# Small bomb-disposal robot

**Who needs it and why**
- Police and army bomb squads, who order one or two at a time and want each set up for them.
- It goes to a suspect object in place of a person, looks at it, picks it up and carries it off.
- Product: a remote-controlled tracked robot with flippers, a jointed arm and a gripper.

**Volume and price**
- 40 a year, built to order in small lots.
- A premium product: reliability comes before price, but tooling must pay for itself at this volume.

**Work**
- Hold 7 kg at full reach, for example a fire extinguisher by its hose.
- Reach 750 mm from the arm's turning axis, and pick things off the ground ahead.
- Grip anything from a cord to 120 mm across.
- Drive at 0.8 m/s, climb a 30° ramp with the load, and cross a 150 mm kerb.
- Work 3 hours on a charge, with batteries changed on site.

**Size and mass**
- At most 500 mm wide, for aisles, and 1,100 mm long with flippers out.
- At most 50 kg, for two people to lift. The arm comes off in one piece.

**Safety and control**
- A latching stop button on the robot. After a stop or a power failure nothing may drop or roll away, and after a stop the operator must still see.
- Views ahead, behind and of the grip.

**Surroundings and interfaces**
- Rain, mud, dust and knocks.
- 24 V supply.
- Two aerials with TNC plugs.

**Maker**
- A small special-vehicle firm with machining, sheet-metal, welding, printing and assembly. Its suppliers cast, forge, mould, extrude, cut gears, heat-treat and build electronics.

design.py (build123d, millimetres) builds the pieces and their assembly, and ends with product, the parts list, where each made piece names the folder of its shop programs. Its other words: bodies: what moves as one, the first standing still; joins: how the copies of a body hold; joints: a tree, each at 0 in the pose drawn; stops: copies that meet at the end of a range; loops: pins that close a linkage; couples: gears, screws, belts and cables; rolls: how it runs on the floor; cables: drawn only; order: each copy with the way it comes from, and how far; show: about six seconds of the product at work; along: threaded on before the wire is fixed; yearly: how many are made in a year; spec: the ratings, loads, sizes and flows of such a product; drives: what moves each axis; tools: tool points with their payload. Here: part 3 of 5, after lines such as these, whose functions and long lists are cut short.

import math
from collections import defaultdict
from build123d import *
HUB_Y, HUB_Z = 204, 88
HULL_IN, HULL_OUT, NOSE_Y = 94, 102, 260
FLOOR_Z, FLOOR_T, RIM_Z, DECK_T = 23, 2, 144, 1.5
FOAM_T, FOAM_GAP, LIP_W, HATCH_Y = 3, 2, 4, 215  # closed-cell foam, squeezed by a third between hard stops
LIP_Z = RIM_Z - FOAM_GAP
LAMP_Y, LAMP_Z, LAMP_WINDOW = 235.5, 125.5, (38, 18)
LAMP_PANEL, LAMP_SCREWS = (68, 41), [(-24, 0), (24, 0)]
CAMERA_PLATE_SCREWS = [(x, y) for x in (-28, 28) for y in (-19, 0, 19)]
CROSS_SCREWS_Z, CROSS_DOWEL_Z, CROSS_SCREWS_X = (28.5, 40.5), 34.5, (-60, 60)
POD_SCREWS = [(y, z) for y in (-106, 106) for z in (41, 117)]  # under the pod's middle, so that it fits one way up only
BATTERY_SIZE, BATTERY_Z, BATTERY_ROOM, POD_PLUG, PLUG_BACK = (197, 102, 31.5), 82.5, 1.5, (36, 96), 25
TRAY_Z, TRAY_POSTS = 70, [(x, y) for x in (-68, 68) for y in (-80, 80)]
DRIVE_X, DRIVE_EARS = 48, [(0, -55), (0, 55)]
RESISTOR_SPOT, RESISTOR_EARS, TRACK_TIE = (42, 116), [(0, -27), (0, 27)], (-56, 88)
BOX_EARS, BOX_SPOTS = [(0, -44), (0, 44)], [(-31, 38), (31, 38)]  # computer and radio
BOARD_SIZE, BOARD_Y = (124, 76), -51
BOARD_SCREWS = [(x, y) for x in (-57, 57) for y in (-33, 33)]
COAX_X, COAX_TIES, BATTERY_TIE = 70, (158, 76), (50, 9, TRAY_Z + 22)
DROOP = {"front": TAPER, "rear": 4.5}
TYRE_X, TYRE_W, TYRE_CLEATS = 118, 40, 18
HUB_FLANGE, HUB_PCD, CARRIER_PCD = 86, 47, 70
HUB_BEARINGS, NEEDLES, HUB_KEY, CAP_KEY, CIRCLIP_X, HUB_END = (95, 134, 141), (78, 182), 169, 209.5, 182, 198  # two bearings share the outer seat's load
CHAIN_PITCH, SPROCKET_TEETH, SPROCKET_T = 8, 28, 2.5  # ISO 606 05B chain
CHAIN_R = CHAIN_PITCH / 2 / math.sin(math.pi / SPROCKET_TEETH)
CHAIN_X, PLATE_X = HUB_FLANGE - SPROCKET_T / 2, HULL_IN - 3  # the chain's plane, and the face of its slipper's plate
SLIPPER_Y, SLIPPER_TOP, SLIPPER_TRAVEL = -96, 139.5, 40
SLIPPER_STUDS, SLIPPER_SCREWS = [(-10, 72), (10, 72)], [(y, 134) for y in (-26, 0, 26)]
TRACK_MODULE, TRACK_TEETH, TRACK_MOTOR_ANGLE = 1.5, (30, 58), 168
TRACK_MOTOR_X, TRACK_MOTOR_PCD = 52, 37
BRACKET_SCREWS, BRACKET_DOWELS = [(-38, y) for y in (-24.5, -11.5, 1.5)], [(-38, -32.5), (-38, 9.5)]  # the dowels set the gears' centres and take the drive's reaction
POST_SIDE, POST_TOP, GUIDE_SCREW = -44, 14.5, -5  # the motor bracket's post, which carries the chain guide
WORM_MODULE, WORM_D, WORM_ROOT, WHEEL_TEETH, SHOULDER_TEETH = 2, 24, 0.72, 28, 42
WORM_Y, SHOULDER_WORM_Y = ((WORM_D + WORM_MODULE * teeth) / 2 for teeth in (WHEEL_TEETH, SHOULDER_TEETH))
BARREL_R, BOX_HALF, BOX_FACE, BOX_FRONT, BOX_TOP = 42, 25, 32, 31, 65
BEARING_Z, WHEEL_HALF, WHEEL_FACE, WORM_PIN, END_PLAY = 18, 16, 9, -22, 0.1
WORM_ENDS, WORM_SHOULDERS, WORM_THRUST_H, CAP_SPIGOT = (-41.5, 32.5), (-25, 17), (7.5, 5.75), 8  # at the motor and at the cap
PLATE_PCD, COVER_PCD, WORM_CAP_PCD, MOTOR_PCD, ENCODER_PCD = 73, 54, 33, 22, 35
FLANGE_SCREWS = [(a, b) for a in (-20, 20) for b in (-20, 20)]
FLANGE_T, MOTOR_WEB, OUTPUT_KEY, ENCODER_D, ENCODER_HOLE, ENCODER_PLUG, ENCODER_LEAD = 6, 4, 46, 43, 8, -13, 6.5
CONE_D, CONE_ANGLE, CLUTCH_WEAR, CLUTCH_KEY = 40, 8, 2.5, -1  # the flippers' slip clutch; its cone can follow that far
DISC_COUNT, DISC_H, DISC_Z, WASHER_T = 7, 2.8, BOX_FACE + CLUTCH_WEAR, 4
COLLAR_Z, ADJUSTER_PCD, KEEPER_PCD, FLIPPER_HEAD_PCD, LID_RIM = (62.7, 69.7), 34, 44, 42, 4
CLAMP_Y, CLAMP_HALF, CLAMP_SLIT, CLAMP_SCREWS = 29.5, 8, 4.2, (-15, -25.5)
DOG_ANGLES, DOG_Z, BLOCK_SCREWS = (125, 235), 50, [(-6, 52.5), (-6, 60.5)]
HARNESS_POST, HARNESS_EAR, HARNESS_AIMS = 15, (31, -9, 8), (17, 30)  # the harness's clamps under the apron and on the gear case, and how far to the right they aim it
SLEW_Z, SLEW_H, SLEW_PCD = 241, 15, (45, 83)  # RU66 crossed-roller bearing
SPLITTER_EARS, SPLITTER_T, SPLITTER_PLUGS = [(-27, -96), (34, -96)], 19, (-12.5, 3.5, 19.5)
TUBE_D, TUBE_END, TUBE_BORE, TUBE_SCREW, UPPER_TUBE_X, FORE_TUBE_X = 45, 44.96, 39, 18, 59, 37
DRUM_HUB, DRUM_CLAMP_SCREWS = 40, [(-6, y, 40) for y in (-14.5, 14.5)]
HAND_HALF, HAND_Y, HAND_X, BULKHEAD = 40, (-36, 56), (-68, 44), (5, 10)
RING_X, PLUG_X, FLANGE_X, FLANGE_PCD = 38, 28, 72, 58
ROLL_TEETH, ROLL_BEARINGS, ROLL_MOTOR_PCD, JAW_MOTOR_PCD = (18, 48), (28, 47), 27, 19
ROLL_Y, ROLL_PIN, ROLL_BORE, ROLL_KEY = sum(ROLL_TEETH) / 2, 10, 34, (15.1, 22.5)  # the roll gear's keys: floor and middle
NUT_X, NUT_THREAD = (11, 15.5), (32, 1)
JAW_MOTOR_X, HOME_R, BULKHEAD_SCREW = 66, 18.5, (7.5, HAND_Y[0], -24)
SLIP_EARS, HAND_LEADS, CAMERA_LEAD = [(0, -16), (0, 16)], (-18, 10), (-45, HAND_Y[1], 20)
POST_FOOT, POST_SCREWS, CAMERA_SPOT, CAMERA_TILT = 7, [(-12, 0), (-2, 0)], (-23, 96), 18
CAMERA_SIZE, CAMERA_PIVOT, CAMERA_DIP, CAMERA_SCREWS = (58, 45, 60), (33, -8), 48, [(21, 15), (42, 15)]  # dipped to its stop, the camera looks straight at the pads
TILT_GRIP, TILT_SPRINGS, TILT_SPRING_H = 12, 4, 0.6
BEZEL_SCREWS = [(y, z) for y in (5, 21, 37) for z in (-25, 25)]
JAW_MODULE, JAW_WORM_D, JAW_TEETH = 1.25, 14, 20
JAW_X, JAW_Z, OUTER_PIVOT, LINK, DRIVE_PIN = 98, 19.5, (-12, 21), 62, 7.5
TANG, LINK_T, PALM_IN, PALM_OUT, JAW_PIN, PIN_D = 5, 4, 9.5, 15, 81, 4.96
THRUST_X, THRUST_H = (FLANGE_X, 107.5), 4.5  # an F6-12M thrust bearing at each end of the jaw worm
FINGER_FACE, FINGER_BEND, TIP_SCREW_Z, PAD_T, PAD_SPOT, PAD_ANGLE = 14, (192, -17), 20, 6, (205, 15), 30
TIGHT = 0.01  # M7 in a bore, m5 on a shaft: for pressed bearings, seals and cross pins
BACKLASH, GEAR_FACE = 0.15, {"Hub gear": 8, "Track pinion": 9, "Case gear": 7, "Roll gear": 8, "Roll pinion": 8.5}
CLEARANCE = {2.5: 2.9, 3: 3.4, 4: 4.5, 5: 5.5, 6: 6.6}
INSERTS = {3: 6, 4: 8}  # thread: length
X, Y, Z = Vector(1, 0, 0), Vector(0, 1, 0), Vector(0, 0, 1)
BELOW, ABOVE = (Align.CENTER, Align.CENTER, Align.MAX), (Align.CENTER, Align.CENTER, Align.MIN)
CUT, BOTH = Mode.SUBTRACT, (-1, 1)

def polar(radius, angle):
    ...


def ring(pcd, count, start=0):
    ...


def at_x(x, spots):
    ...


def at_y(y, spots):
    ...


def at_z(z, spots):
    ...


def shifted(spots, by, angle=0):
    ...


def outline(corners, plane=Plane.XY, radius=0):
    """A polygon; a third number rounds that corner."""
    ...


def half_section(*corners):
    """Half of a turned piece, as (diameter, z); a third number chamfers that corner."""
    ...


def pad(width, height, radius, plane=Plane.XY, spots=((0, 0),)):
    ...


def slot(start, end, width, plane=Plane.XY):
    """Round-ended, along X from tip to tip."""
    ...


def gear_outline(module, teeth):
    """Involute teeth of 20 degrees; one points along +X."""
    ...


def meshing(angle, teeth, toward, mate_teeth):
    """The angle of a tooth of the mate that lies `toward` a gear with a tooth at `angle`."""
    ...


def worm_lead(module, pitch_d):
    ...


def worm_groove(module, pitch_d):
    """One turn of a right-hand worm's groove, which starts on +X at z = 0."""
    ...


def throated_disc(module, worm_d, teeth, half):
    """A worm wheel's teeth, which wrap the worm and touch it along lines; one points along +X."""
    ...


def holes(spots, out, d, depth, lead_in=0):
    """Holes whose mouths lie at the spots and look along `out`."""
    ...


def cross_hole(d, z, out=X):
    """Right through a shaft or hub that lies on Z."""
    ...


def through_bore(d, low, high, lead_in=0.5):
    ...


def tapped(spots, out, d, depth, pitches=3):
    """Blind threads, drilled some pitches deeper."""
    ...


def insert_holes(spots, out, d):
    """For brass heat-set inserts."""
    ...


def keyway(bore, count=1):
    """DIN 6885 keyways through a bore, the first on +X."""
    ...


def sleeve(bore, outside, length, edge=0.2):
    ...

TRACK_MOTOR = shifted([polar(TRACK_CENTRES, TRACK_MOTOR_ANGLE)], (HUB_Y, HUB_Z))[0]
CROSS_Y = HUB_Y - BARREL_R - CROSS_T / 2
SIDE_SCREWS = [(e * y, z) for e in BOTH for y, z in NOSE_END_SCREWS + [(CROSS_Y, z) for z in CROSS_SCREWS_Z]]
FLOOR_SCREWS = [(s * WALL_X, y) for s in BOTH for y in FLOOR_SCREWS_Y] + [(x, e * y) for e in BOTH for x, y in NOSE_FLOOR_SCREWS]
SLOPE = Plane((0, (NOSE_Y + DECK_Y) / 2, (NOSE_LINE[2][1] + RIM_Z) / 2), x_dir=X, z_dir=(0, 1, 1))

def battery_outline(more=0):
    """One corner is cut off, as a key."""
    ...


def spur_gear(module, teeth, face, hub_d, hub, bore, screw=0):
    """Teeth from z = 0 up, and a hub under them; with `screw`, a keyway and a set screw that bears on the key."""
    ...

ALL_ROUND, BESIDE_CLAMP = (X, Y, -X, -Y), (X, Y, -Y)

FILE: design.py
def make_spindle_nut():
    height = NUT_X[1] - NUT_X[0]
    with BuildPart() as piece:
        revolve(half_section((NUT_THREAD[0], 0), (42, 0, 0.3), (42, height, 0.3), (NUT_THREAD[0], height)), Axis.Z)
        holes([(0, HOME_R, 0)], -Z, 2.1, 2.4)  # for the home magnet
        holes(at_z(0, ring(2 * HOME_R, 2)), -Z, 2.6, height)  # for a pin spanner
    return piece.part


def make_roll_gear():
    face, hub = GEAR_FACE["Roll gear"], PLUG_X - 9 - NUT_X[1]
    with BuildPart() as piece:
        extrude(gear_outline(1, ROLL_TEETH[1]), face, Z)
        Cylinder(20.5, hub, align=BELOW)
        Cylinder(19.25, face + 1, align=ABOVE)  # bears on the bearing's inner ring
        through_bore(ROLL_BORE, -hub, face + 1, 0.3)
        keyway(ROLL_BORE, 2)
    return piece.part


def make_roll_pinion():
    with BuildPart() as piece:
        add(spur_gear(1, ROLL_TEETH[0], GEAR_FACE["Roll pinion"], 15, 7, 8))
        cross_hole(3 - TIGHT, -3.5)
    return piece.part


CAMERA_HINGE = shifted([CAMERA_PIVOT], CAMERA_SPOT, CAMERA_TILT)[0]


def make_camera_post():
    """The two slopes of its top stop the camera's tilt."""
    low, rise = HAND_Y[1], -CAMERA_PIVOT[1]
    ridge, back = shifted([(rise * math.tan(math.radians(CAMERA_DIP / 2)), rise), (-11, rise)], CAMERA_HINGE, CAMERA_TILT)
    front = shifted([(21, rise)], CAMERA_HINGE, CAMERA_TILT - CAMERA_DIP)[0]
    with BuildPart() as piece:
        extrude(outline([(-18, low), (front[0], low), (*front, 2), (*ridge, 11), (*back, 3), (back[0], 90, 3), (8, 82, 7), (8, low + POST_FOOT, 4.5), (-18, low + POST_FOOT)], Plane.XY.offset(-14)), 20, Z)
        holes(at_y(low + POST_FOOT, POST_SCREWS), Y, CLEARANCE[4], POST_FOOT)
        tapped([(*CAMERA_HINGE, 6)], Z, 5, 12)
    return piece.part


def make_camera_housing():
    long, high, wide = CAMERA_SIZE
    with BuildPart() as piece:
        extrude(pad(high, wide, 3, Plane.YZ, [(high / 2, 0)]), long + 18)
        extrude(outline([(long - 2, -1), (long + 20, -1), (long + 20, high), (long + 18, high - 3), (long - 2, high - 16)]), wide, both=True, mode=CUT)  # leaves the sun hood
        extrude(pad(high, wide - 3, 1.5, Plane.YZ.offset(long - 2), [(high / 2 - 2.5, 0)]), 30, mode=CUT)
        extrude(pad(high - 7, 42, 3, Plane.YZ.offset(3), [(high / 2 - 1, 0)]), long - 5, mode=CUT)
        for side in BOTH:
            extrude(pad(36, 22, 3, Plane.XY.offset(side * wide / 2), [(long / 2, high / 2)]), 1, both=True, mode=CUT)
            holes(at_z(side * wide / 2, CAMERA_SCREWS), Z * side, CLEARANCE[3], 10)
        extrude(outline([(18, 1), (24, -15, 5), (42, -15, 5), (52, 1)], Plane.XY.offset(6)), 8, Z)
        holes([(*CAMERA_PIVOT, 14)], Z, 6.3, 8)
        insert_holes(at_x(long - 2, BEZEL_SCREWS), X, 3)
        holes([(0, 12, 0)], -X, 5.5, 3)  # camera lead
    return piece.part


def make_camera_bezel():
    with BuildPart() as piece:
        extrude(pad(41.5, 56.4, 2, spots=[(21, 0)]), 2)
        extrude(pad(15, 17, 3, spots=[(23, 0)]), 2, mode=CUT)
        holes(at_z(2, BEZEL_SCREWS), Z, CLEARANCE[3], 2)
    return piece.part


# ---- Gripper
PIVOTS = [(JAW_X, JAW_Z), (JAW_X + OUTER_PIVOT[0], JAW_Z + OUTER_PIVOT[1])]
TIP_SCREWS, TIP_SIDE = shifted([(9, 0), (52, 0)], FINGER_BEND, PAD_ANGLE), Vector(polar(1, PAD_ANGLE - 90))  # two screws in each finger's edge


def make_palm():
    base = FLANGE_X + 6
    with BuildPart() as piece:
        extrude(outline([(FLANGE_X, 47, 2), (93, 47, 4), (122, 9.5), (122, -9.5), (93, -47, 4), (FLANGE_X, -47, 2)], Plane.XZ), PALM_OUT, both=True)
        extrude(pad(52, 52, 5, Plane.YZ.offset(FLANGE_X)), 6)
        extrude(pad(33, 2 * PALM_IN, 6.2, spots=[(base + 16.5, 0)]), 10, both=True, mode=CUT)
        for side in BOTH:
            extrude(pad(60, 2 * PALM_IN, 4.2, Plane.XY.offset(side * 9.5), [(base + 30, 0)]), side * 40, mode=CUT)
        holes([(FLANGE_X, 0, 0)], -X, 32, 3.5, 0.5)
        holes([(FLANGE_X, 0, 0)], -X, 18, THRUST_X[1] + THRUST_H + END_PLAY / 2 - FLANGE_X)
        holes([(122, 0, 0)], X, 8, 12)
        holes(at_x(base, ring(FLANGE_PCD, 4, 45)), X, CLEARANCE[4], 6)
        holes([(x, -PALM_OUT, side * z) for x, z in PIVOTS for side in BOTH], -Y, 5, 2 * PALM_OUT, 0.3)
    return piece.part


def jaw_worm_blank():
    back, front, tip = THRUST_X[0] + THRUST_H - JAW_X, THRUST_X[1] - JAW_X, JAW_WORM_D + 2 * JAW_MODULE
    with BuildPart() as piece:
        revolve(half_section((0, back), (10.6, back, 0.3), (10.6, -8), (tip, -8, 1), (tip, 8, 1), (10.6, 8), (10.6, front), (5.96, front), (5.96, 22, 0.4), (0, 22)), Axis.Z)
        holes([(0, 0, back)], -Z, 6, 10, 0.3)
        holes([(0, 0, back)], -Z, 5.7, 11)
        cross_hole(2.5 - TIGHT, JAW_PIN - JAW_X)
    return piece.part


def make_jaw_worm():
    with BuildPart() as piece:
        add(jaw_worm_blank())
        groove = worm_groove(JAW_MODULE, JAW_WORM_D)
        for turn in range(-3, 3):
            with Locations((0, 0, turn * worm_lead(JAW_MODULE, JAW_WORM_D))):
                add(groove, mode=CUT)
    return piece.part


def make_jaw_wheel():
    with BuildPart() as piece:
        add(throated_disc(JAW_MODULE, JAW_WORM_D, JAW_TEETH, TANG + 0.2))
        holes([(0, 0, TANG + 0.2)], Z, 5, 2 * TANG + 1, 0.3)
        holes(at_z(TANG + 0.2, [polar(DRIVE_PIN, 90 + 90 / JAW_TEETH)]), Z, 3, 2 * TANG + 1)  # a quarter pitch off, so that one wheel fits both sides
    return piece.part


def make_inner_link():
    with BuildPart() as piece:
        with BuildSketch():
            with Locations((LINK / 2, 0)):
                SlotCenterToCenter(LINK, 10)
        extrude(amount=LINK_T)
        holes([(0, 0, LINK_T), (LINK, 0, LINK_T)], Z, 5, LINK_T)
        holes([(DRIVE_PIN, 0, LINK_T)], Z, 3, LINK_T)
    return piece.part


def make_outer_link():
    half = TANG + 0.2 + LINK_T
    with BuildPart() as piece:
        with BuildSketch():
            with Locations((LINK / 2, 0)):
                SlotCenterToCenter(LINK, 9)
        extrude(amount=half, both=True)
        extrude(pad(44, 2 * TANG + 0.4, 3.2, Plane.XZ, [(LINK, 0)]), 10, both=True, mode=CUT)
        holes([(0, 0, half), (LINK, 0, half)], Z, 5, 2 * half, 0.3)
    return piece.part


def make_right_finger():
    (inner_x, inner_z), (outer_x, outer_z) = shifted(PIVOTS, (LINK, 0))
    root = inner_x + 7
    with BuildPart() as piece:
        extrude(outline([(inner_x - 3, FINGER_FACE, 5), (250, FINGER_FACE), (250, 25), (192, 31, 12), (170, 46, 8), (outer_x - 9.5, 46, 5)], Plane.XZ), 60, both=True)
        extrude(outline([(130, -TANG), (root, -TANG), (root, -17), (*FINGER_BEND, 6), (*shifted([(64, 0)], FINGER_BEND, PAD_ANGLE)[0], 4), (228, 51, 4), (178, 22), (root, 17), (root, TANG), (130, TANG)]), 50, Z, mode=Mode.INTERSECT)
        with BuildSketch(Plane.XY.offset(FINGER_FACE + 6)):
            with Locations(Pos(*PAD_SPOT) * Rot(0, 0, PAD_ANGLE)):
                with Locations((-4, 0)):
                    RectangleRounded(38, 20, 4.5)
                with Locations((26, 0)):
                    RectangleRounded(10, 20, 4.5)
        extrude(amount=30, mode=CUT)
        holes([(inner_x, -TANG, inner_z), (outer_x, -TANG, outer_z)], -Y, 5, 2 * TANG)
        tapped(at_z(TIP_SCREW_Z, TIP_SCREWS), TIP_SIDE, 3, 5)
    return piece.part


def make_left_finger():
    with BuildPart() as piece:
        add(make_right_finger())
        mirror(about=Plane.XY, mode=Mode.REPLACE)
    return piece.part


def make_jaw_pad():
    with BuildPart() as piece:
        extrude(pad(66, 34, 3), PAD_T - 2)
        with BuildSketch(Plane.XY.offset(PAD_T - 2)):
            with GridLocations(8, 8, 8, 4):
                Rectangle(6.5, 6.5)
        extrude(amount=2, taper=10)
    return piece.part


def clevis_pin(grip):
    """Its groove takes a DIN 6799 size 4 clip."""
    with BuildPart() as piece:
        revolve(half_section((0, 2), (9, 2, 0.5), (9, 0), (PIN_D, 0), (PIN_D, -grip - 0.1), (4, -grip - 0.1), (4, -grip - 0.85), (PIN_D, -grip - 0.85), (PIN_D, -grip - 2.5, 0.4), (0, -grip - 2.5)), Axis.Z)
    return piece.part


def make_palm_pin():
    """Hardened and ground, since the inner two carry the jaw wheels."""
    return clevis_pin(2 * PALM_OUT)


def make_finger_pin():
    return clevis_pin(2 * (TANG + 0.2 + LINK_T))


# ---- Standard parts and bought units
SCREW_NORMS = {"Cap": "ISO4762", "Button": "ISO7380", "Countersunk": "ISO10642", "Set": "ISO4026", "Hexagon": "ISO4017"}
BEARINGS = {"6800": (10, 19, 5), "6804": (20, 32, 7), "6805": (25, 37, 7), "6807": (35, 47, 7), "6904": (20, 37, 9), "6002": (15, 32, 9)}


def make_screw(kind, d, length):
    cap, button = {2.5: 4.5, 3: 5.5, 4: 7, 5: 8.5, 6: 10}[d], min(1.9 * d, 10.5)
    head, top, socket = {"Cap": ([(d, 0), (cap, 0), (cap, d, 0.1 * d)], d, 0.8 * d),
                         "Button": ([(d, 0), (button, 0), (button, 0.55 * d)], 0.55 * d, 0.62 * d),
                         "Countersunk": ([(d, -0.62 * d), (2.24 * d, 0)], 0, 0.62 * d),
                         "Set": ([(d, 0)], 0, 0.5 * d)}[kind]
    with BuildPart() as piece:
        revolve(half_section((0, -length), (d, -length, 0.1 * d), *head, (0, top)), Axis.Z)
        if kind == "Button":
            fillet(piece.edges().filter_by(GeomType.CIRCLE).sort_by(Axis.Z)[-1], 0.47 * d)
        with BuildSketch(Plane.XY.offset(top)):
            RegularPolygon(socket / 2, 6, major_radius=False)
        extrude(amount=-0.4 * d, mode=CUT)
    return piece.part


def make_hexagon_screw(d, length):
    flats, head = {3: (5.5, 2), 5: (8, 3.5)}[d]
    with BuildPart() as piece:
        revolve(half_section((0, -length), (d, -length, 0.1 * d), (d, head), (0, head)), Axis.Z)
        add(make_hexagon(flats, head, d))
    return piece.part


def make_shoulder_screw():
    """ISO 7379; the origin lies on its shoulder."""
    with BuildPart() as piece:
        revolve(half_section((0, -9.5), (5, -9.5, 0.5), (5, 0), (5.98, 0), (5.98, TILT_GRIP), (10, TILT_GRIP), (10, TILT_GRIP + 4.5, 0.5), (0, TILT_GRIP + 4.5)), Axis.Z)
        with BuildSketch(Plane.XY.offset(TILT_GRIP + 4.5)):
            RegularPolygon(1.5, 6, major_radius=False)
        extrude(amount=-2.5, mode=CUT)
    return piece.part


def make_dog_screw():
    with BuildPart() as piece:
        add(make_screw("Set", 6, 7))
        revolve(half_section((0, -10), (4, -10, 0.3), (4, -7), (0, -7)), Axis.Z)
    return piece.part


def make_disc_spring(outside, bore, thickness, height):
    """At its fitted height."""
    land = outside / 40
    with BuildPart() as piece:
        revolve(half_section((outside, 0), (outside, thickness), (bore + land, height), (bore, height), (bore, height - thickness), (outside - land, 0)), Axis.Z)
    return piece.part


def make_insert(d):
    with BuildPart() as piece:
        revolve(half_section((d, 0), (d + 1, 0), (d + 1, -INSERTS[d]), (d, -INSERTS[d])), Axis.Z)
    return piece.part


def make_inner_ring(code):
    bore, outside, width = BEARINGS[code]
    return sleeve(bore, bore + 0.32 * (outside - bore), width, 0.3)


def make_outer_ring(code):
    """With the balls and seals, which stand back from both faces."""
    bore, outside, width = BEARINGS[code]
    gap, land = bore + 0.32 * (outside - bore) + 0.1, outside - 0.32 * (outside - bore)
    with BuildPart() as piece:
        revolve(half_section((gap, 0.4), (land, 0.4), (land, 0), (outside, 0, 0.3), (outside, width, 0.3), (land, width), (land, width - 0.4), (gap, width - 0.4)), Axis.Z)
    return piece.part


def make_slew_inner_ring():
    with BuildPart() as piece:
        add(sleeve(35, 65.9, SLEW_H, 0.6))
        holes(at_z(SLEW_H, ring(SLEW_PCD[0], 8, 22.5)), Z, 4, SLEW_H)
    return piece.part


def make_slew_outer_ring():
    with BuildPart() as piece:
        add(sleeve(66, 95, SLEW_H, 0.6))
        holes(at_z(SLEW_H, ring(SLEW_PCD[1], 8, 22.5)), Z, CLEARANCE[4], SLEW_H)
        holes(at_z(SLEW_H, ring(SLEW_PCD[1], 8, 22.5)), Z, 8, 4.4)
    return piece.part


def make_key(width, height, length):
    with BuildPart() as piece:
        with BuildSketch(Plane.YZ):
            SlotOverall(length, width, rotation=90)
        extrude(amount=height)
    return piece.part


WITH_DRIVE = ("Shoulder", "Joint", "Wrist")  # these gearmotors have their drive in the tail
# Gearmotors: diameter, length, pilot, bolt circle, bolts, first bolt's angle, shaft, shaft's length
MOTORS = {"Track": (42, 128, 28, TRACK_MOTOR_PCD, 4, 45, 12, 27), **dict.fromkeys(("Flipper", "Slew"), (36, 112, 16, MOTOR_PCD, 4, 0, 10, 30)),
          **dict.fromkeys(WITH_DRIVE, (36, 136, 16, MOTOR_PCD, 4, 0, 10, 30)), "Roll": (32, 125, 21, ROLL_MOTOR_PCD, 4, 45, 8, 22), "Jaw": (26, 98, 13, JAW_MOTOR_PCD, 3, 60, 6, 19)}
# Their shafts come with a key (width, length, floor, middle) or with a cross hole (diameter, middle)
SHAFT_KEYS = {"Track": (4, 18, 3.5, 17), "Shoulder": (3, 12, 3.2, 14)}
SHAFT_HOLES = {**dict.fromkeys(("Flipper", "Joint", "Slew", "Wrist"), (4.2, BARREL_R + MOTOR_WEB + WORM_PIN)), "Roll": (3.1, ROLL_PIN), "Jaw": (2.6, JAW_PIN - JAW_MOTOR_X)}


def make_motor(kind):
    d, length, pilot, pcd, count, first, shaft, _ = MOTORS[kind]
    with BuildPart() as piece:
        revolve(half_section((0, -length), (d - 3, -length, 1), (d - 3, -0.75 * length), (d - 1, -0.75 * length), (d - 1, -0.38 * length), (d, -0.38 * length), (d, 0),
                             (pilot - 0.03, 0), (pilot - 0.03, 2, 0.3), (shaft + 0.06, 2), (shaft + 0.06, -14), (0, -14)), Axis.Z)
        holes(at_z(0, ring(pcd, count, first)), Z, 3, 8)
        if kind == "Jaw":
            holes([(0, 0, -length)], -Z, 8, 4)  # socket of its plug
        if kind in WITH_DRIVE:  # keyed sockets for the bus and for a joint encoder
            holes([(0, 0, -length)], -Z, 10, 4)
            holes([(0, -10, -length)], -Z, 6, 4)
    return piece.part


def make_motor_shaft(kind):
    shaft, length = MOTORS[kind][-2:]
    with BuildPart() as piece:
        revolve(half_section((0, -13.9), (shaft - 0.02, -13.9), (shaft - 0.02, length, 0.4), (0, length)), Axis.Z)
        if kind in SHAFT_KEYS:
            width, long, floor, middle = SHAFT_KEYS[kind]
            add(Pos(floor, 0, middle) * make_key(width, width, long))
        elif kind == "Jaw":  # slotted, so that none of the worm's thrust reaches the gearhead
            width, middle = SHAFT_HOLES[kind]
            extrude(slot(middle - 1.8, middle + 1.8, width, Plane.ZY), shaft, both=True, mode=CUT)
        else:
            cross_hole(*SHAFT_HOLES[kind])
    return piece.part


def make_chain():
    ends = [polar(CHAIN_R, 360 * k / SPROCKET_TEETH) for k in range(-SPROCKET_TEETH // 4, SPROCKET_TEETH // 4 + 1)]
    rollers = [(e * (HUB_Y + x), y) for e in BOTH for x, y in ends] + [(x, e * CHAIN_R) for e in BOTH for x in range(CHAIN_PITCH - HUB_Y, HUB_Y, CHAIN_PITCH)]
    with BuildPart() as piece:
        with BuildSketch(Plane.XY.offset(1.5), Plane.XY.offset(-3.1)):
            SlotCenterToCenter(2 * HUB_Y, 2 * CHAIN_R + 7)
            SlotCenterToCenter(2 * HUB_Y, 2 * CHAIN_R - 7, mode=CUT)
        extrude(amount=1.6)
        with BuildSketch():
            with Locations(*rollers):
                Circle(2.5)
        extrude(amount=1.5, both=True)
    return piece.part


def eared_case(width, length, height, ears, screw, sockets=True):
    """An electronics unit on a plate with a screw ear at each end, and keyed sockets in its top."""
    with BuildPart() as piece:
        middle = [tuple(sum(v) / 2 for v in zip(*ears))]
        extrude(pad(max(width, abs(ears[0][0] - ears[1][0]) + 2 * screw + 2), max(length, abs(ears[0][1] - ears[1][1]) + 2 * screw + 2), 3, spots=middle), 2)
        extrude(pad(width, length, 2, spots=middle), height)
        if sockets:
            extrude(pad(width / 2, length / 4, 1, Plane.XY.offset(height), middle), -3, mode=CUT)
        holes(at_z(2, ears), Z, CLEARANCE[screw], 2)
    return piece.part


def make_dual_drive():
    with BuildPart() as piece:
        add(eared_case(40, 98, 24, DRIVE_EARS, 4))
        for spot, out, d in (((-8, 49, 13), Y, 13), ((20, 16, 15), X, 11), ((8, -49, 15), -Y, 6)):  # sockets of track motor, flipper motor and brake resistor
            holes([spot], out, d, 3)
    return piece.part


def make_splitter():
    ears = [(x, -y) for x, y in SPLITTER_EARS]
    y, middle = ears[0][1], SPLITTER_PLUGS[1]
    with BuildPart() as piece:
        add(eared_case(52, 22, SPLITTER_T, ears, 3, False))
        holes([(plug, y, SPLITTER_T) for plug in SPLITTER_PLUGS], Z, 12, 3)  # elbow, wrist and hand
        for spot, out, d in (((0, y - 11, 10), -Y, 14), ((middle - 26, y, 11), -X, 12)):  # harness and shoulder motor
            holes([spot], out, d, 3)
    return piece.part


def make_battery():
    with BuildPart() as piece:
        extrude(battery_outline(), BATTERY_SIZE[2], Z)
        holes([(*POD_PLUG, 0)], -Z, 14.4, 13, 1)  # its socket
    return piece.part


def make_battery_plug():
    """It mates as the pod goes on. Its body reaches through the chain's loop, so no lead crosses the chain."""
    with BuildPart() as piece:
        revolve(half_section((0, -PLUG_BACK), (15, -PLUG_BACK, 1), (15, -8), (16, -8), (16, 0), (20, 0), (20, 1.5), (14, 1.5), (14, 14, 1.5), (0, 14)), Axis.Z)
    return piece.part


def make_read_head(bore, outside, screws, sensor):
    """An encoder's potted board; its sensor stands that high, facing the magnet ring."""
    with BuildPart() as piece:
        add(sleeve(bore, outside, 1.6))
        extrude(pad(10, (outside - bore) / 2 - 2, 1, spots=[(0, (outside + bore) / 4)]), sensor)
        holes(at_z(1.6, screws), Z, CLEARANCE[2.5], 1.6)
    return piece.part


def make_cable_tie(d):
    """On its adhesive base; the lead runs along Y."""
    with BuildPart() as piece:
        Box(13, 13, 2, align=ABOVE)
        with BuildSketch(Plane.XZ):
            with Locations((0, 2.5 + d / 2)):
                Circle(d / 2 + 1.2)
                Circle(d / 2 + 0.2, mode=CUT)
        extrude(amount=1.5, both=True)
    return piece.part


def make_block(width, length, height, corner):
    with BuildPart() as piece:
        extrude(pad(width, length, corner), height)
    return piece.part


def make_hexagon(flats, height, thread):
    with BuildPart() as piece:
        with BuildSketch():
            RegularPolygon(flats / 2, 6, major_radius=False)
            Circle(thread / 2, mode=CUT)
        extrude(amount=height)
    return piece.part


def make_lock_nut():
    with BuildPart() as piece:
        add(make_hexagon(8, 4.7, 5))
        revolve(half_section((5, 4.7), (7.5, 4.7), (7.5, 6.2, 0.5), (5, 6.2)), Axis.Z)
    return piece.part


def make_gland():
    with BuildPart() as piece:
        add(make_hexagon(15, 3.5, 8))
        revolve(half_section((7, -8), (12, -8), (12, 5.5), (16.8, 5.5), (16.8, 16), (12, 22), (7, 22)), Axis.Z)
    return piece.part


def make_breather():
    """An M12 x 1.5 vent. The membrane under its cap lets the sealed hull breathe, and keeps water and dust out."""
    with BuildPart() as piece:
        add(make_hexagon(16, 3, 8))
        revolve(half_section((0, 4), (7, 4), (7, -8), (12, -8, 0.8), (12, 3), (15, 3), (15, 6.5, 1), (0, 6.5)), Axis.Z)
    return piece.part


def make_grommet(bore, hole, length):
    with BuildPart() as piece:
        revolve(half_section((bore, -length), (hole + 0.1, -length, 0.3), (hole + 0.1, 0), (hole + 2.5, 0), (hole + 2.5, 1.2, 0.5), (bore, 1.2)), Axis.Z)
    return piece.part


def make_main_switch():
    with BuildPart() as piece:
        revolve(half_section((0, -20), (15, -20), (15, -12), (16, -12), (16, 0), (19, 0), (19, 2, 1), (12, 2), (12, 1.5), (0, 1.5)), Axis.Z)
    return piece.part

def make_arm_socket():
    with BuildPart() as piece:
        revolve(half_section((0, -12), (16, -12, 0.5), (16, 0), (20, 0), (20, 2), (16, 2), (16, 9, 0.5), (0, 9)), Axis.Z)
    return piece.part


def make_arm_plug():
    with BuildPart() as piece:
        revolve(half_section((0, 9), (16, 9), (16, 3), (19, 3, 0.5), (19, 15, 1), (16, 15), (16, 27), (11, 34), (0, 34)), Axis.Z)
    return piece.part


def make_charge_socket():
    """With its cap on."""
    with BuildPart() as piece:
        revolve(half_section((0, -12), (16, -12, 0.5), (16, 0), (20, 0), (20, 2), (18, 2), (18, 11, 1), (0, 11)), Axis.Z)
    return piece.part


def make_breaker():
    with BuildPart() as piece:
        extrude(pad(15, 22, 1), -28)
        Cylinder(6, 8, align=ABOVE)
        Cylinder(3, 13, align=ABOVE)
    return piece.part


def make_breaker_boot():
    with BuildPart() as piece:
        add(make_hexagon(16, 5, 12))
        revolve(half_section((12, 5), (14, 5), (14, 9), (10, 14), (0, 14), (0, 13), (9, 13), (12, 9)), Axis.Z)
    return piece.part


def make_stop_button():
    with BuildPart() as piece:
        revolve(half_section((0, -20), (15, -20), (15, -12), (16, -12), (16, 0), (21, 0), (21, 9), (29, 9), (29, 19, 3), (0, 19)), Axis.Z)
    return piece.part


def make_drive_camera():
    with BuildPart() as piece:
        extrude(pad(26, 22, 3), -11)
        Cylinder(6, 2, align=ABOVE)
    return piece.part


def make_lamp():
    with BuildPart() as piece:
        Cylinder(6.5, 8, align=ABOVE)
        fillet(piece.edges().sort_by(Axis.Z)[-1], 3)
    return piece.part


def make_hand_camera():
    """In its housing's coordinates."""
    with BuildPart() as piece:
        extrude(pad(37.8, 41.8, 3, Plane.YZ.offset(3), [(CAMERA_SIZE[1] / 2 - 1, 0)]), 51)
        for side in BOTH:
            holes(at_z(side * 20.9, CAMERA_SCREWS), Z * side, 3, 6)
    return piece.part


TNC_D, TNC_PITCH = 11.11, 0.907  # 7/16-28 UNEF


def make_antenna_jack():
    with BuildPart() as piece:
        revolve(half_section((0, -10), (12, -10, 0.5), (12, 2), (TNC_D, 2), (TNC_D, 10, 0.4), (9.6, 10), (9.6, 12), (8.2, 12), (8.2, 4), (0, 4)), Axis.Z)
        add(make_hexagon(15, 2, 12))
    return piece.part


def make_antenna():
    """TNC plug, gooseneck, coupling and radome."""
    coils = [corner for k in range(31) for corner in ((10, 28 + 8 * k), (11.5, 32 + 8 * k))]
    with BuildPart() as piece:
        revolve(half_section((0, 2), (8.1, 2, 0.4), (8.1, 10.5), (TNC_D, 10.5), (TNC_D, 0), (15, 0), (15, 26, 1.5), (10, 26), *coils, (10, 278), (18, 278, 2), (18, 316, 2), (12, 316),
                             (12, 348), (15, 350), (15, 470, 2), (0, 470)), Axis.Z)
    return piece.part


def make_cable_clip(bore, wall, width, screw):
    """A P-clip; the lead runs along Y."""
    reach = bore / 2 + screw + 1.5
    with BuildPart() as piece:
        with BuildSketch(Plane.XZ):
            with Locations((-reach, bore / 2 + wall)):
                Circle(bore / 2 + wall)
            Polygon((-reach, 0), (4, 0), (4, 1.5), (-reach, 1.5), align=None)
            with Locations((-reach, bore / 2 + wall)):
                Circle(bore / 2, mode=CUT)
        extrude(amount=width / 2, both=True)
        holes([(0, 0, 1.5)], Z, CLEARANCE[screw], 1.5)
    return piece.part


def make_harness_post():
    with BuildPart() as piece:
        add(make_hexagon(7, HARNESS_POST, 4))
        revolve(half_section((0, -6), (4, -6, 0.4), (4, 5), (0, 5)), Axis.Z)
    return piece.part


def make_slip_ring():
    with BuildPart() as piece:
        Cylinder(11, 22, align=BELOW)
        extrude(pad(24, 39, 8), 2.5)
        holes([(0, 0, 2.5)], Z, 8.1, 16.5)
        holes(at_z(2.5, SLIP_EARS), Z, CLEARANCE[3], 2.5)
    return piece.part


def make_slip_ring_rotor():
    with BuildPart() as piece:
        revolve(half_section((0, -13.9), (8, -13.9), (8, 28, 0.5), (0, 28)), Axis.Z)
    return piece.part


def make_dowel(d, length):
    with BuildPart() as piece:
        revolve(half_section((0, 0), (d, 0, d / 10), (d, length, d / 10), (0, length)), Axis.Z)
    return piece.part


def make_clip(groove, outside, thickness, mouth):
    with BuildPart() as piece:
        with BuildSketch():
            Circle(outside / 2)
            Circle(groove / 2, mode=CUT)
            Rectangle(outside, mouth, align=(Align.MAX, Align.CENTER), mode=CUT)
        extrude(amount=thickness)
    return piece.part


# ---- The load: the origin lies at the top of its neck
LOAD_SPOT, LOAD_LEAN, OUTLET = (58, -753, 645), -6, Vector(0.3, 1, 0).normalized()
HOSE_LINE = [(58, -690, 690), (0, -682, 695), (0, -722, 632), (-19, -757, 569), (-4, -778, 426)]
HOSE = [((Pos(*LOAD_SPOT) * Rot(0, LOAD_LEAN, 0)).inverse() * Pos(*spot)).position for spot in HOSE_LINE]


def make_extinguisher():
    with BuildPart() as piece:
        revolve(outline([(0, -390), (20, -390, 30), (62, -372, 22), (62, -14, 30), (17, -6), (17, 2), (0, 2)], Plane.XZ), Axis.Z)
        revolve(half_section((120, -182), (127, -182), (127, -174), (120, -174)), Axis.Z)  # hose strap
        with BuildSketch(Plane((0, 0, HOSE[-1].Z + 6), x_dir=(HOSE[-1].X, HOSE[-1].Y, 0))):  # hose clip
            reach = math.hypot(HOSE[-1].X, HOSE[-1].Y)
            add(pad(reach - 52, 28, 3, spots=[((reach + 60) / 2, 0)]))
            add(slot(reach - 11, reach + 20, 22), mode=CUT)
        extrude(amount=14)
    return piece.part


def make_extinguisher_valve():  # levers and gauge
    with BuildPart() as piece:
        revolve(half_section((0, 2), (26, 2), (26, 10), (22, 10), (22, 32, 2), (0, 32)), Axis.Z)
        with Locations(Plane((0, 0, 21), z_dir=OUTLET)):
            Cylinder(8.5, 16, align=ABOVE)
        with Locations(Plane((0, 0, 17), z_dir=(1, -1, 0))):
            Cylinder(4, 22, align=ABOVE)
            with Locations((0, 0, 20)):
                Cylinder(10, 11, align=ABOVE)  # gauge
        levers = Plane((0, 0, 0), x_dir=(1, -0.3, 0), z_dir=(-0.3, -1, 0))
        extrude(outline([(-12, 28), (12, 27), (18, 33), (58, 24), (57, 31), (24, 40), (-8, 41)], levers), 8, both=True)
        extrude(outline([(8, 8), (34, 2), (58, -17), (66, -38), (69, -36), (63, -12), (38, 10), (8, 16)], levers), 7, both=True)
    return piece.part


def make_extinguisher_hose():
    start = Vector(0, 0, 21) + OUTLET * 16
    with BuildPart() as piece:
        with BuildLine() as path:
            FilletPolyline(start, start + OUTLET * 10, *HOSE, radius=11)
        with BuildSketch(Plane(start, z_dir=OUTLET)):
            Circle(8.3)
        sweep(path=path.line)
    return piece.part


def make_extinguisher_nozzle():
    with BuildPart() as piece:
        with Locations(Plane(HOSE[-1], z_dir=HOSE[-1] - HOSE[-2])):
            Cylinder(11, 46, align=ABOVE)
    return piece.part


# ---- Where every copy stands, and in which order it is fitted
# Threads in metal take a locking sealant, cross pins a retaining compound, and the faces of floor, noses, lids and caps a flange sealant
# The same sealant fills the ends of the drums' keyways, where they pass through the pilots into the forearm and the hand
places, bodies, joins, joints, couples, drives, loops = defaultdict(list), defaultdict(list, hull=[]), [], [], [], [], []
FLIP, OPPOSITE = Rot(180, 0, 0), (Rot(0, 0, 0), Rot(0, 0, 180))


def point(frame, *spot):
    return list((frame * Pos(*spot)).position)


def way(frame, direction=Z):
    return list((frame * Pos(direction)).position - frame.position)


def facing(spot, z_dir, x_dir=None):
    return Plane(spot, x_dir=x_dir, z_dir=z_dir).location


def copy(piece, place, body, **held):
    places[piece].append(place)
    name = latest(piece)
    bodies[body].append(name)
    joins.extend([name, other, how] for how, other in held.items())
    return name


def latest(piece):
    return f"{piece}-{len(places[piece])}"


class Bench:
    """The steps of one sub-assembly. New copies belong to `body`, and come from their own +Z unless told otherwise."""

    def __init__(self, name, body):
        self.name, self.body, self.steps = name, body, []

    def step(self, names, direction, travel=60, **how):
        self.steps.append({"put": names, "from": direction, "travel": travel, **how})

    def put(self, piece, place, side=Z, travel=60, body=None, **held):
        name = copy(piece, place, body or self.body, **held)
        self.step([name], way(place, side), travel)
        return name

    def take(self, other, direction, travel=150, **how):
        self.steps.append({"group": other.name, "steps": other.steps})
        self.step(["@" + other.name], direction, travel, **how)

    def screws(self, kind, d, length, frame, spots, out=Z, body=None):
        names = [copy(f"{kind} screw M{d}x{length}", frame * facing(spot, out), body or self.body) for spot in spots]
        self.step(names, way(frame, Vector(out)), length + (30 if kind == "Set" else 8))

    def inserts(self, d, host, frame, spots, out=Z):
        self.step([copy(f"Insert M{d}x{INSERTS[d]}", frame * facing(spot, out), self.body, press=host) for spot in spots], way(frame, out), 30)

    def nuts(self, z, spots, side=Z):
        self.step([copy("Nut M4", Pos(*spot, z), self.body) for spot in spots], list(side))

    def tube_screws(self, frame, z, ways=ALL_ROUND):
        for out in ways:
            self.screws("Button", 3, 6, frame, [Z * z + out * 24.8], out)

    def clamp_tube(self, piece, place, side):
        """Into the socket of this bench's gearbox."""
        flange, tube = places["Tube socket"][-1], self.put(piece, place, side, 160, clamp=latest("Tube socket"))
        self.tube_screws(flange, -FLANGE_T - TUBE_SCREW, (X, -X, -Y))
        self.screws("Cap", 4, 16, flange, [(CLAMP_HALF, CLAMP_Y, z) for z in CLAMP_SCREWS], X)
        return tube

    def clamp_drum(self, drum, body):
        self.step([copy("Cap screw M5x20", drum * facing(spot, -X), body) for spot in DRUM_CLAMP_SCREWS], way(drum, -X), 60)
        for angle in DOG_ANGLES:
            self.put("Dog point screw", drum * facing((*polar(17, angle), DOG_Z), polar(1, angle)), Z, 40, body)

    def cross_pin(self, d, length, frame, z, hub, body):
        self.put(f"Dowel {d}x{length}", frame * facing((-length / 2, 0, z), X), Z, length + 5, body, press=hub)

    def bearing(self, code, place, side, housing, shaft_body, shaft=None, body=None, travel=60):
        outer = copy(f"Bearing {code} outer ring", place, body or self.body, **({"press": housing} if housing else {}))
        inner = copy(f"Bearing {code} inner ring", place, shaft_body, **({"press": shaft} if shaft else {}))
        self.step([outer, inner], way(place, side), travel)
        return inner

    def motor(self, kind, place, spin, rotor_body):
        """A gearmotor from behind its flange, with the shaft's key or cross hole at `spin`."""
        pair = [copy(f"{kind} motor", place, self.body), copy(f"{kind} motor shaft", place * Rot(0, 0, spin), rotor_body)]
        self.step(pair, way(place, -Z), 150)
        return pair

    def disc_springs(self, piece, frame, count, height, travel):
        """In series; the first stands on its inner edge."""
        for k in range(count):
            place = frame * Pos(0, 0, k * height) * (WORLD if k % 2 else Pos(0, 0, height) * FLIP)
            self.step([copy(piece, place, self.body)], way(frame), travel)

    def gland(self, place, wall):
        self.put("Gland", place)
        self.put("Gland nut", place * Pos(0, 0, -wall - 3), -Z, 15)


def hinge(name, on, moves, frame, span=None):
    joints.append({"name": name, "type": "hinge", "on": on, "moves": moves, "at": point(frame, 0, 0, 0), "axis": way(frame), **({"range": span} if span else {})})


def worm_place(frame, height, angle, teeth):
    return frame * facing((0, height, 0), X, -Y) * Rot(0, 0, (angle - 90) * teeth % 360)


def fit_wheel(bench, name, frame, angle, moves, shaft_piece, out=1, wheel="Worm wheel", spacer="Wheel spacer", key=("Key 6x6x32", 6.5)):
    """The worm wheel, keyed on its shaft, goes into the housing."""
    turned, rotor = frame * Rot(0, 0, angle), Bench(f"{name} shaft", moves)
    shaft = rotor.put(shaft_piece, turned if out > 0 else turned * FLIP)
    rotor.put(key[0], turned * Pos(key[1], 0, 0), X, 15, press=shaft)
    wheel = rotor.put(wheel, turned, Z, 260)
    for face in (turned, turned * FLIP):
        rotor.put(spacer, face * Pos(0, 0, WHEEL_HALF), Z, 230)
    bench.take(rotor, way(frame), 280)
    return shaft, wheel


def fit_joint_output(bench, name, frame, angle, moves, out, cover, grommet):
    """The shaft leaves on the side `out`, and its encoder lies on the other."""
    shaft, wheel = fit_wheel(bench, name, frame, angle, moves, "Joint shaft", out)
    for side, face in ((1, frame), (-1, frame * FLIP)):
        lid = Bench(f"{name} plate {'A' if side > 0 else 'B'}", bench.body)
        plate = lid.put("Bearing plate", face)
        lid.bearing("6804", face * Pos(0, 0, BEARING_Z), -Z, plate, moves, shaft)
        if side == out:
            lid.put("Seal 20x28x4", face * Pos(0, 0, BOX_FACE - 4.5), press=plate)
        bench.take(lid, way(face), 230)
        bench.screws("Countersunk", 4, 12, face, at_z(BOX_FACE, ring(PLATE_PCD, 4, 45)))
        if side == -out:
            bench.put("Magnet ring", face * Pos(0, 0, 27), body=moves, glue=shaft)
            bench.put("Encoder board", face * Pos(0, 0, BOX_FACE))
            bench.screws("Cap", 2.5, 5, face, at_z(BOX_FACE + 1.6, ring(ENCODER_PCD, 2)))
            cap = bench.put(cover, face * Pos(0, 0, BOX_FACE))
            mouth = Pos(0, 0, BOX_FACE + 13) if cover == "Cable cap" else facing((-31, 0, BOX_FACE + ENCODER_LEAD), -X)
            bench.put(grommet, face * mouth, Z, 12, press=cap)
            bench.screws("Cap", 3, 12, face, at_z(BOX_FACE + 7, ring(COVER_PCD, 8, 22.5)))
    for half in OPPOSITE:
        bench.put("Key 6x6x25", frame * Rot(0, 0, angle) * half * Pos(6.5, 0, out * OUTPUT_KEY), X, 50, moves, press=shaft)
    bench.screws("Button", 4, 6, frame, at_z(BOX_HALF, BLOCK_SCREWS))
    return shaft, wheel


def fit_flipper_output(bench, name, frame, angle, moves):
    """The slip clutch is run in, then set to break away at 135 N m, which takes about 8 kN and 4.5 of its springs' travel. It holds the drive's 110 N m until
    both faces have worn by 0.1. With the deck off, a spanner reaches the collar's screws, which take up 0.3 of wear."""
    turned, back, rotor = frame * Rot(0, 0, angle), frame * FLIP, Bench(f"{name} shaft", moves)
    shaft = rotor.put("Flipper shaft", turned)
    for half in OPPOSITE:
        rotor.put("Key 6x6x28", turned * half * Pos(6.5, 0, CLUTCH_KEY), X, 15, press=shaft)
    rotor.put("Clutch flange", turned * FLIP, Z, 240)
    wheel = rotor.put("Flipper wheel", turned, Z, 260)
    rotor.put("Clutch cone", turned, Z, 240)
    bench.take(rotor, way(frame), 280)
    for face, fixed in ((back, True), (frame, False)):
        lid = Bench(f"{name} {'fixed' if fixed else 'floating'} bearing", bench.body)
        plate = lid.put("Clutch lid", face)
        lid.bearing("6904", face * Pos(0, 0, WHEEL_HALF), -Z, None, moves)
        if fixed:
            for spot in ring(KEEPER_PCD, 3, 90):
                lid.put("Wide washer M3", face * Pos(*spot, WHEEL_HALF - 0.8), -Z)
            lid.screws("Button", 3, 6, face, at_z(WHEEL_HALF - 0.8, ring(KEEPER_PCD, 3, 90)), -Z)
        bench.take(lid, way(face), 230)
        bench.screws("Countersunk", 4, 10, face, at_z(BOX_HALF + LID_RIM, ring(PLATE_PCD, 4, 45)))
        if fixed:
            bench.put("Clutch circlip", turned * FLIP * Pos(0, 0, BOX_HALF), Z, 210, moves, snap=shaft)
        else:
            bench.put("Clutch sleeve", turned * Pos(0, 0, BOX_HALF), Z, 210, moves)
        bench.put("Seal 20x32x5" if fixed else "Seal 25x32x4", face * Pos(0, 0, BOX_FACE - 5), Z, 210, press=plate)
    bench.put("Flipper read head", back * Pos(0, 0, BOX_FACE) * Rot(0, 0, 180), Z, 210)
    bench.screws("Cap", 2.5, 5, back, at_z(BOX_FACE + 1.6, ring(FLIPPER_HEAD_PCD, 2)))
    bench.put("Flipper encoder ring", back * Pos(0, 0, BOX_FACE + 3), Z, 210, moves, glue=shaft)
    housing_body, bench.body, top = bench.body, moves, DISC_Z + DISC_COUNT * DISC_H
    bench.disc_springs("Disc spring", turned * Pos(0, 0, DISC_Z), DISC_COUNT, DISC_H, 200)
    bench.put("Pressure ring", turned * Pos(0, 0, top), Z, 180)
    bench.put("Clutch collar", turned * Pos(0, 0, COLLAR_Z[0]), Z, 170)
    bench.put("Clutch circlip", turned * Pos(0, 0, COLLAR_Z[1]), Z, 170, snap=shaft)
    bench.screws("Hexagon", 5, 14, turned, at_z(top + WASHER_T + 14, ring(ADJUSTER_PCD, 3)))
    bench.body = housing_body
    return shaft, wheel


def fit_worm_bearings(bench, place, worm, worm_body, housing_body):
    """At the motor's end. The thrust passes through the ball bearing's inner ring to the needles, so the balls bear none of it."""
    bench.bearing("6002", place * Pos(0, 0, WORM_SHOULDERS[0] - 9), -Z, None, worm_body, worm, housing_body)
    bench.put("Shim 15x21x0.5", place * Pos(0, 0, WORM_THRUST_H[0] - BARREL_R), -Z, body=worm_body)
    bench.put("Thrust bearing 1528", place * Pos(0, 0, -BARREL_R), -Z, body=housing_body)


def close_worm(bench, name, frame, height, place, housing, worm, wheel, teeth):
    axis = frame * facing((0, height, 0), X, Y)
    bench.put("Thrust bearing 1226", axis * Pos(0, 0, WORM_SHOULDERS[1]))
    bench.put("Shim 16x25x0.25", axis * Pos(0, 0, WORM_SHOULDERS[1] + WORM_THRUST_H[1]))  # picked to take up the worm's end play
    cap = Bench(f"{name} worm cap", bench.body)
    cap.put("Needle bearing 1210", axis * Pos(0, 0, BOX_FRONT - CAP_SPIGOT), -Z, press=cap.put("Worm cap", axis * Pos(0, 0, BOX_FRONT)))
    bench.take(cap, way(axis), 60)
    bench.screws("Button", 3, 8, axis, at_z(BOX_FRONT + 3, ring(WORM_CAP_PCD, 6, 30)))
    hinge(f"{name} worm", bench.body, f"{name} worm", place)
    couples.append({"follows": f"{name} worm", "drive": name, "ratio": teeth, "between": [worm, wheel]})


def gearbox(name, frame, angle, on, moves, motor, span, out=0, cover=None, grommet=None):
    """The worm gearbox. Its output lies at `angle`, on the side `out`; a flipper shaft leaves on both sides."""
    bench = Bench(f"{name} gearbox", on)
    housing = bench.put("Gear housing", frame)
    shaft, wheel = fit_joint_output(bench, name, frame, angle, moves, out, cover, grommet) if out else fit_flipper_output(bench, name, frame, angle, moves)
    flange, place = frame * facing((-BARREL_R, WORM_Y, 0), X, Z), worm_place(frame, WORM_Y, angle, WHEEL_TEETH)
    unit = Bench(f"{name} motor and worm", on)
    unit.put("Tube socket" if out else "Cross member", flange)
    pair = unit.motor(motor, flange * Pos(0, 0, -MOTOR_WEB), 90 + (angle - 90) * WHEEL_TEETH % 360, f"{name} worm")
    unit.screws("Countersunk", 3, 10, flange, at_z(0, ring(MOTOR_PCD, 4)))
    spindle = Bench(f"{name} worm and bearing", on)
    worm = spindle.put("Worm", place, body=f"{name} worm")
    fit_worm_bearings(spindle, place, worm, f"{name} worm", on)
    unit.take(spindle, way(place), 50)
    unit.cross_pin(4, 18, place, WORM_PIN, worm, f"{name} worm")
    bench.take(unit, way(place, -Z), 80, lead=worm_lead(WORM_MODULE, WORM_D), at=point(place, 0, 0, 0))
    bench.screws("Cap", 4, 12, flange, at_z(-FLANGE_T, FLANGE_SCREWS), -Z)
    hinge(name, on, moves, frame, span)
    close_worm(bench, name, frame, WORM_Y, place, housing, worm, wheel, WHEEL_TEETH)
    rated, peak, speed = {"Flipper": (95, 110, 23), "Joint": (73, 110, 22)}.get(motor, (50, 80, 33))  # 0.16 N m at the motor, gearhead 72%, worm 45%
    drives.append({"joint": name, "by": pair, "rated": rated, "peak": peak, "speed": speed, "brake": True})
    return bench, shaft


robot = Bench("robot", "hull")
WORLD, ENDS, SIDES = Location(), {"front": -1, "rear": 1}, {"left": 1, "right": -1}
ROLLING = []

# Floor, flipper gearboxes and noses
robot.put("Floor", Pos(0, 0, FLOOR_Z - FLOOR_T))
UNDERSIDE = FLOOR_Z - FLOOR_T
for piece, place, ears in [("Dual servo drive", half * Pos(-DRIVE_X, 0), DRIVE_EARS) for half in OPPOSITE] + [("Brake resistor", Pos(*RESISTOR_SPOT), RESISTOR_EARS)]:
    robot.put(piece, place * Pos(0, 0, FLOOR_Z))
    robot.screws("Button", 4, 8, place, at_z(UNDERSIDE, ears), -Z)
    robot.nuts(FLOOR_Z + 2, [point(place, *ear)[:2] for ear in ears])
for half in OPPOSITE:
    robot.put("Track lead tie", half * Pos(*TRACK_TIE, FLOOR_Z), glue="Floor-1")
flipper_shafts = {}
for end, e in ENDS.items():
    box, flipper_shafts[end] = gearbox(f"{end} flippers", facing((0, e * HUB_Y, HUB_Z), X * -e, Y * e), DROOP[end], "hull", f"{end} flippers", "Flipper", [-180, 180])
    for s in BOTH:
        box.put("Dowel 4x10", facing((s * (HULL_IN - 6.5), e * CROSS_Y, CROSS_DOWEL_Z), X * s), press=latest("Cross member"))
    robot.take(box, list(Z))
    robot.screws("Button", 4, 8, WORLD, [(x, e * CROSS_Y, UNDERSIDE) for x in CROSS_SCREWS_X], -Z)
    frame, nose = Rot(0, 0, 90 - 90 * e), Bench(f"{end} nose", "hull")
    nose.put("Nose", frame)
    well = nose.put("Lamp well", frame, Y)
    nose.screws("Button", 3, 5, frame * SLOPE.location, at_z(1.2, LAMP_SCREWS))
    nose.put("Lamp", frame * facing((0, LAMP_Y + 2, LAMP_Z), Y), glue=well)
    face, eye = frame * facing((0, NOSE_Y, HUB_Z), Y, -X), Bench(f"{end} camera", "hull")
    plate = eye.put("Camera plate", face)
    eye.put("Drive camera", face, -Z)
    eye.put("Window", face * Pos(0, 0, 2), glue=plate)
    nose.take(eye, way(face), 40)
    nose.screws("Button", 3, 10, face, at_z(5, CAMERA_PLATE_SCREWS))
    robot.take(nose, way(frame, Y), 80)
robot.screws("Button", 3, 8, WORLD, at_z(UNDERSIDE, FLOOR_SCREWS[8:]), -Z)


def corners(side):
    """A side's frame, and for its driven hub and then the other: end, frame, the wheel's angle and the flipper's."""
    frame = facing((0, 0, 0), X * SIDES[side], Y * SIDES[side])
    found = []
    for e in (1, -1):
        end = "rear" if e == SIDES[side] else "front"
        lift = 360 / SPROCKET_TEETH * {"front": 4, "rear": 2}[end]
        found.append((end, frame * Pos(e * HUB_Y, HUB_Z), 90 - e * (90 - lift), 90 - e * (90 + DROOP[end])))
    return frame, found


# Side plates with hubs, track motor and chain
for side in SIDES:
    frame, pair = corners(side)
    wall, sprockets = Bench(f"{side} side", "hull"), []
    wall.put("Side plate", frame)
    wall.put("Battery plug", frame * Pos(*POD_PLUG, HULL_OUT))
    wall.put("Panel nut", frame * Pos(*POD_PLUG, HULL_OUT - 6), -Z)
    for end, axle, angle, _ in pair:
        body, turned, driven = f"{side} {end} wheel", axle * Rot(0, 0, angle), not sprockets
        carrier = wall.put("Hub carrier", axle)
        wall.screws("Cap", 5, 12, axle, at_z(HULL_OUT + 5, ring(CARRIER_PCD, 4, 45)))
        core = Bench(f"{side} {end} hub", body)
        hub = core.put("Hub", turned)
        for z, out in zip(NEEDLES, (-Z, Z)):
            core.put("Needle bearing", turned * Pos(0, 0, z), out, press=hub)
        core.put("Seal 20x26x4", turned * Pos(0, 0, HUB_END - 4), press=hub)
        sprockets.append(core.put("Sprocket", turned * Pos(0, 0, HUB_FLANGE - SPROCKET_T), -Z))
        if driven:
            gear = core.put("Hub gear", turned * Pos(0, 0, HUB_FLANGE - SPROCKET_T - 12.5), -Z)
        core.screws("Cap", 4, 16 if driven else 8, turned, at_z(HUB_FLANGE - SPROCKET_T - 7.5 * driven, ring(HUB_PCD, 4, 45)), -Z)
        for z, out in zip(HUB_BEARINGS, (-Z, Z, Z)):
            wall.bearing("6807", axle * Pos(0, 0, z), out, carrier, body, hub)
        wall.take(core, way(axle, -Z))
        wall.put("Seal runner", axle * Pos(0, 0, HUB_BEARINGS[-1] + 7), body=body, glue=hub)
        wall.put("Seal 40x47x4", axle * Pos(0, 0, HUB_BEARINGS[-1] + 7.5), press=carrier)
        hinge(body, "hull", body, axle * Pos(0, 0, TYRE_X))
    end, axle, angle, _ = pair[0]
    seat, spin = frame * Pos(*TRACK_MOTOR, TRACK_MOTOR_X), meshing(angle, TRACK_TEETH[1], TRACK_MOTOR_ANGLE, TRACK_TEETH[0]) % (360 / TRACK_TEETH[0])
    unit, rotor = Bench(f"{side} track motor", "hull"), f"{side} pinion"
    bracket = unit.put("Motor bracket", seat)
    for spot in BRACKET_DOWELS:
        unit.put("Dowel 5x14", seat * Pos(*spot, HULL_IN - TRACK_MOTOR_X - 9.5), press=bracket)
    guide = seat * Pos(0, 0, CHAIN_X - TRACK_MOTOR_X)
    unit.put("Chain guide", guide, Y)
    unit.screws("Button", 4, 16, guide, [(POST_SIDE - 8, GUIDE_SCREW, 0)], -X)
    motor = unit.motor("Track", seat, spin, rotor)
    unit.screws("Countersunk", 3, 12, seat, at_z(6, ring(TRACK_MOTOR_PCD, 4, 45)))
    place = seat * Pos(0, 0, 18.5) * Rot(0, 0, spin)
    pinion = unit.put("Track pinion", place, body=rotor)
    unit.screws("Set", 3, 4, place, [(11.5, 0, -5.5)], X, rotor)
    slipper, land = Bench(f"{side} chain slipper", "hull"), frame * Pos(SLIPPER_Y, 0)
    slipper.put("Slipper plate", land)
    slipper.put("Chain slipper", land, -Z)
    slipper.screws("Countersunk", 4, 12, land, at_z(HULL_IN, SLIPPER_SCREWS))
    wall.screws("Countersunk", 5, 20, land, at_z(HULL_OUT, SLIPPER_STUDS))  # sealed in for good, as studs
    wall.take(slipper, way(frame, -Z), 30)
    for piece, z in (("Washer M5", PLATE_X), ("Lock nut M5", PLATE_X - 1)):
        for spot in SLIPPER_STUDS:
            wall.put(piece, land * Pos(*spot, z) * FLIP, Z, 30)
    chain = copy("Chain", frame * Pos(0, HUB_Z, CHAIN_X), "hull")
    wall.steps.append({"put": [chain], "in_place": "wound"})  # laid round the sprockets and closed with a link
    wall.take(unit, way(frame, -Z), 60)
    wall.screws("Countersunk", 4, 16, frame, at_z(HULL_OUT, shifted(BRACKET_SCREWS, TRACK_MOTOR)))
    robot.take(wall, way(frame), 320)
    robot.screws("Countersunk", 4, 16, frame, at_z(HULL_OUT, SIDE_SCREWS))
    hinge(rotor, "hull", rotor, seat)
    couples.append({"follows": rotor, "drive": f"{side} {end} wheel", "ratio": -TRACK_TEETH[1] / TRACK_TEETH[0], "between": [pinion, gear]})
    couples.append({"follows": f"{side} {pair[1][0]} wheel", "drive": f"{side} {end} wheel", "between": sprockets[::-1], "belt": chain})
    drives.append({"joint": f"{side} {end} wheel", "by": motor, "rated": 15, "peak": 36, "speed": 640, "brake": True})
robot.screws("Button", 4, 8, WORLD, at_z(UNDERSIDE, FLOOR_SCREWS[:8]), -Z)

# Electronics, batteries and deck
for spot in TRAY_POSTS:
    robot.put("Tray post", Pos(*spot, FLOOR_Z), Z, 140)
robot.screws("Button", 4, 8, WORLD, at_z(UNDERSIDE, TRAY_POSTS), -Z)
tray = Bench("tray", "hull")
tray.put("Tray", Pos(0, 0, TRAY_Z))
for piece, spot in zip(("Computer", "Radio"), BOX_SPOTS):
    tray.put(piece, Pos(*spot, TRAY_Z + 2))
    tray.screws("Button", 4, 8, WORLD, at_z(TRAY_Z, shifted(BOX_EARS, spot)), -Z)
    tray.nuts(TRAY_Z + 4, shifted(BOX_EARS, spot))
tray.put("Battery lead tie", Pos(*BATTERY_TIE), glue="Radio-1")
for spot in shifted(BOARD_SCREWS, (0, BOARD_Y)):
    tray.put("Board post", Pos(*spot, TRAY_Z + 2))
BOARD = Pos(0, BOARD_Y, TRAY_Z + 12)
tray.screws("Button", 3, 6, BOARD, at_z(-12, BOARD_SCREWS), -Z)
tray.put("Power board", BOARD)
tray.screws("Button", 3, 6, BOARD, at_z(1.6, BOARD_SCREWS))
robot.take(tray, list(Z))
robot.screws("Button", 4, 8, WORLD, at_z(TRAY_Z + 2, TRAY_POSTS))
for side in SIDES:
    frame, pod = corners(side)[0] * Pos(0, 0, HULL_OUT), Bench(f"{side} pod", "hull")
    lining = pod.put("Battery pad", frame * Pos(0, 0, BATTERY_SIZE[2] + 2 * FOAM_GAP - FOAM_T), -Z, glue=pod.put("Battery pod", frame))
    pod.put("Battery pad", frame, -Z, glue=pod.put("Battery", frame * Pos(0, 0, FOAM_GAP), -Z, glue=lining))  # pack and pod are changed as one
    robot.take(pod, way(frame))
    robot.screws("Cap", 4, 12, frame, at_z(5, POD_SCREWS))
robot.put("Deck gasket", Pos(0, 0, LIP_Z))
deck = Bench("deck", "hull")
deck.put("Deck", Pos(0, 0, RIM_Z))
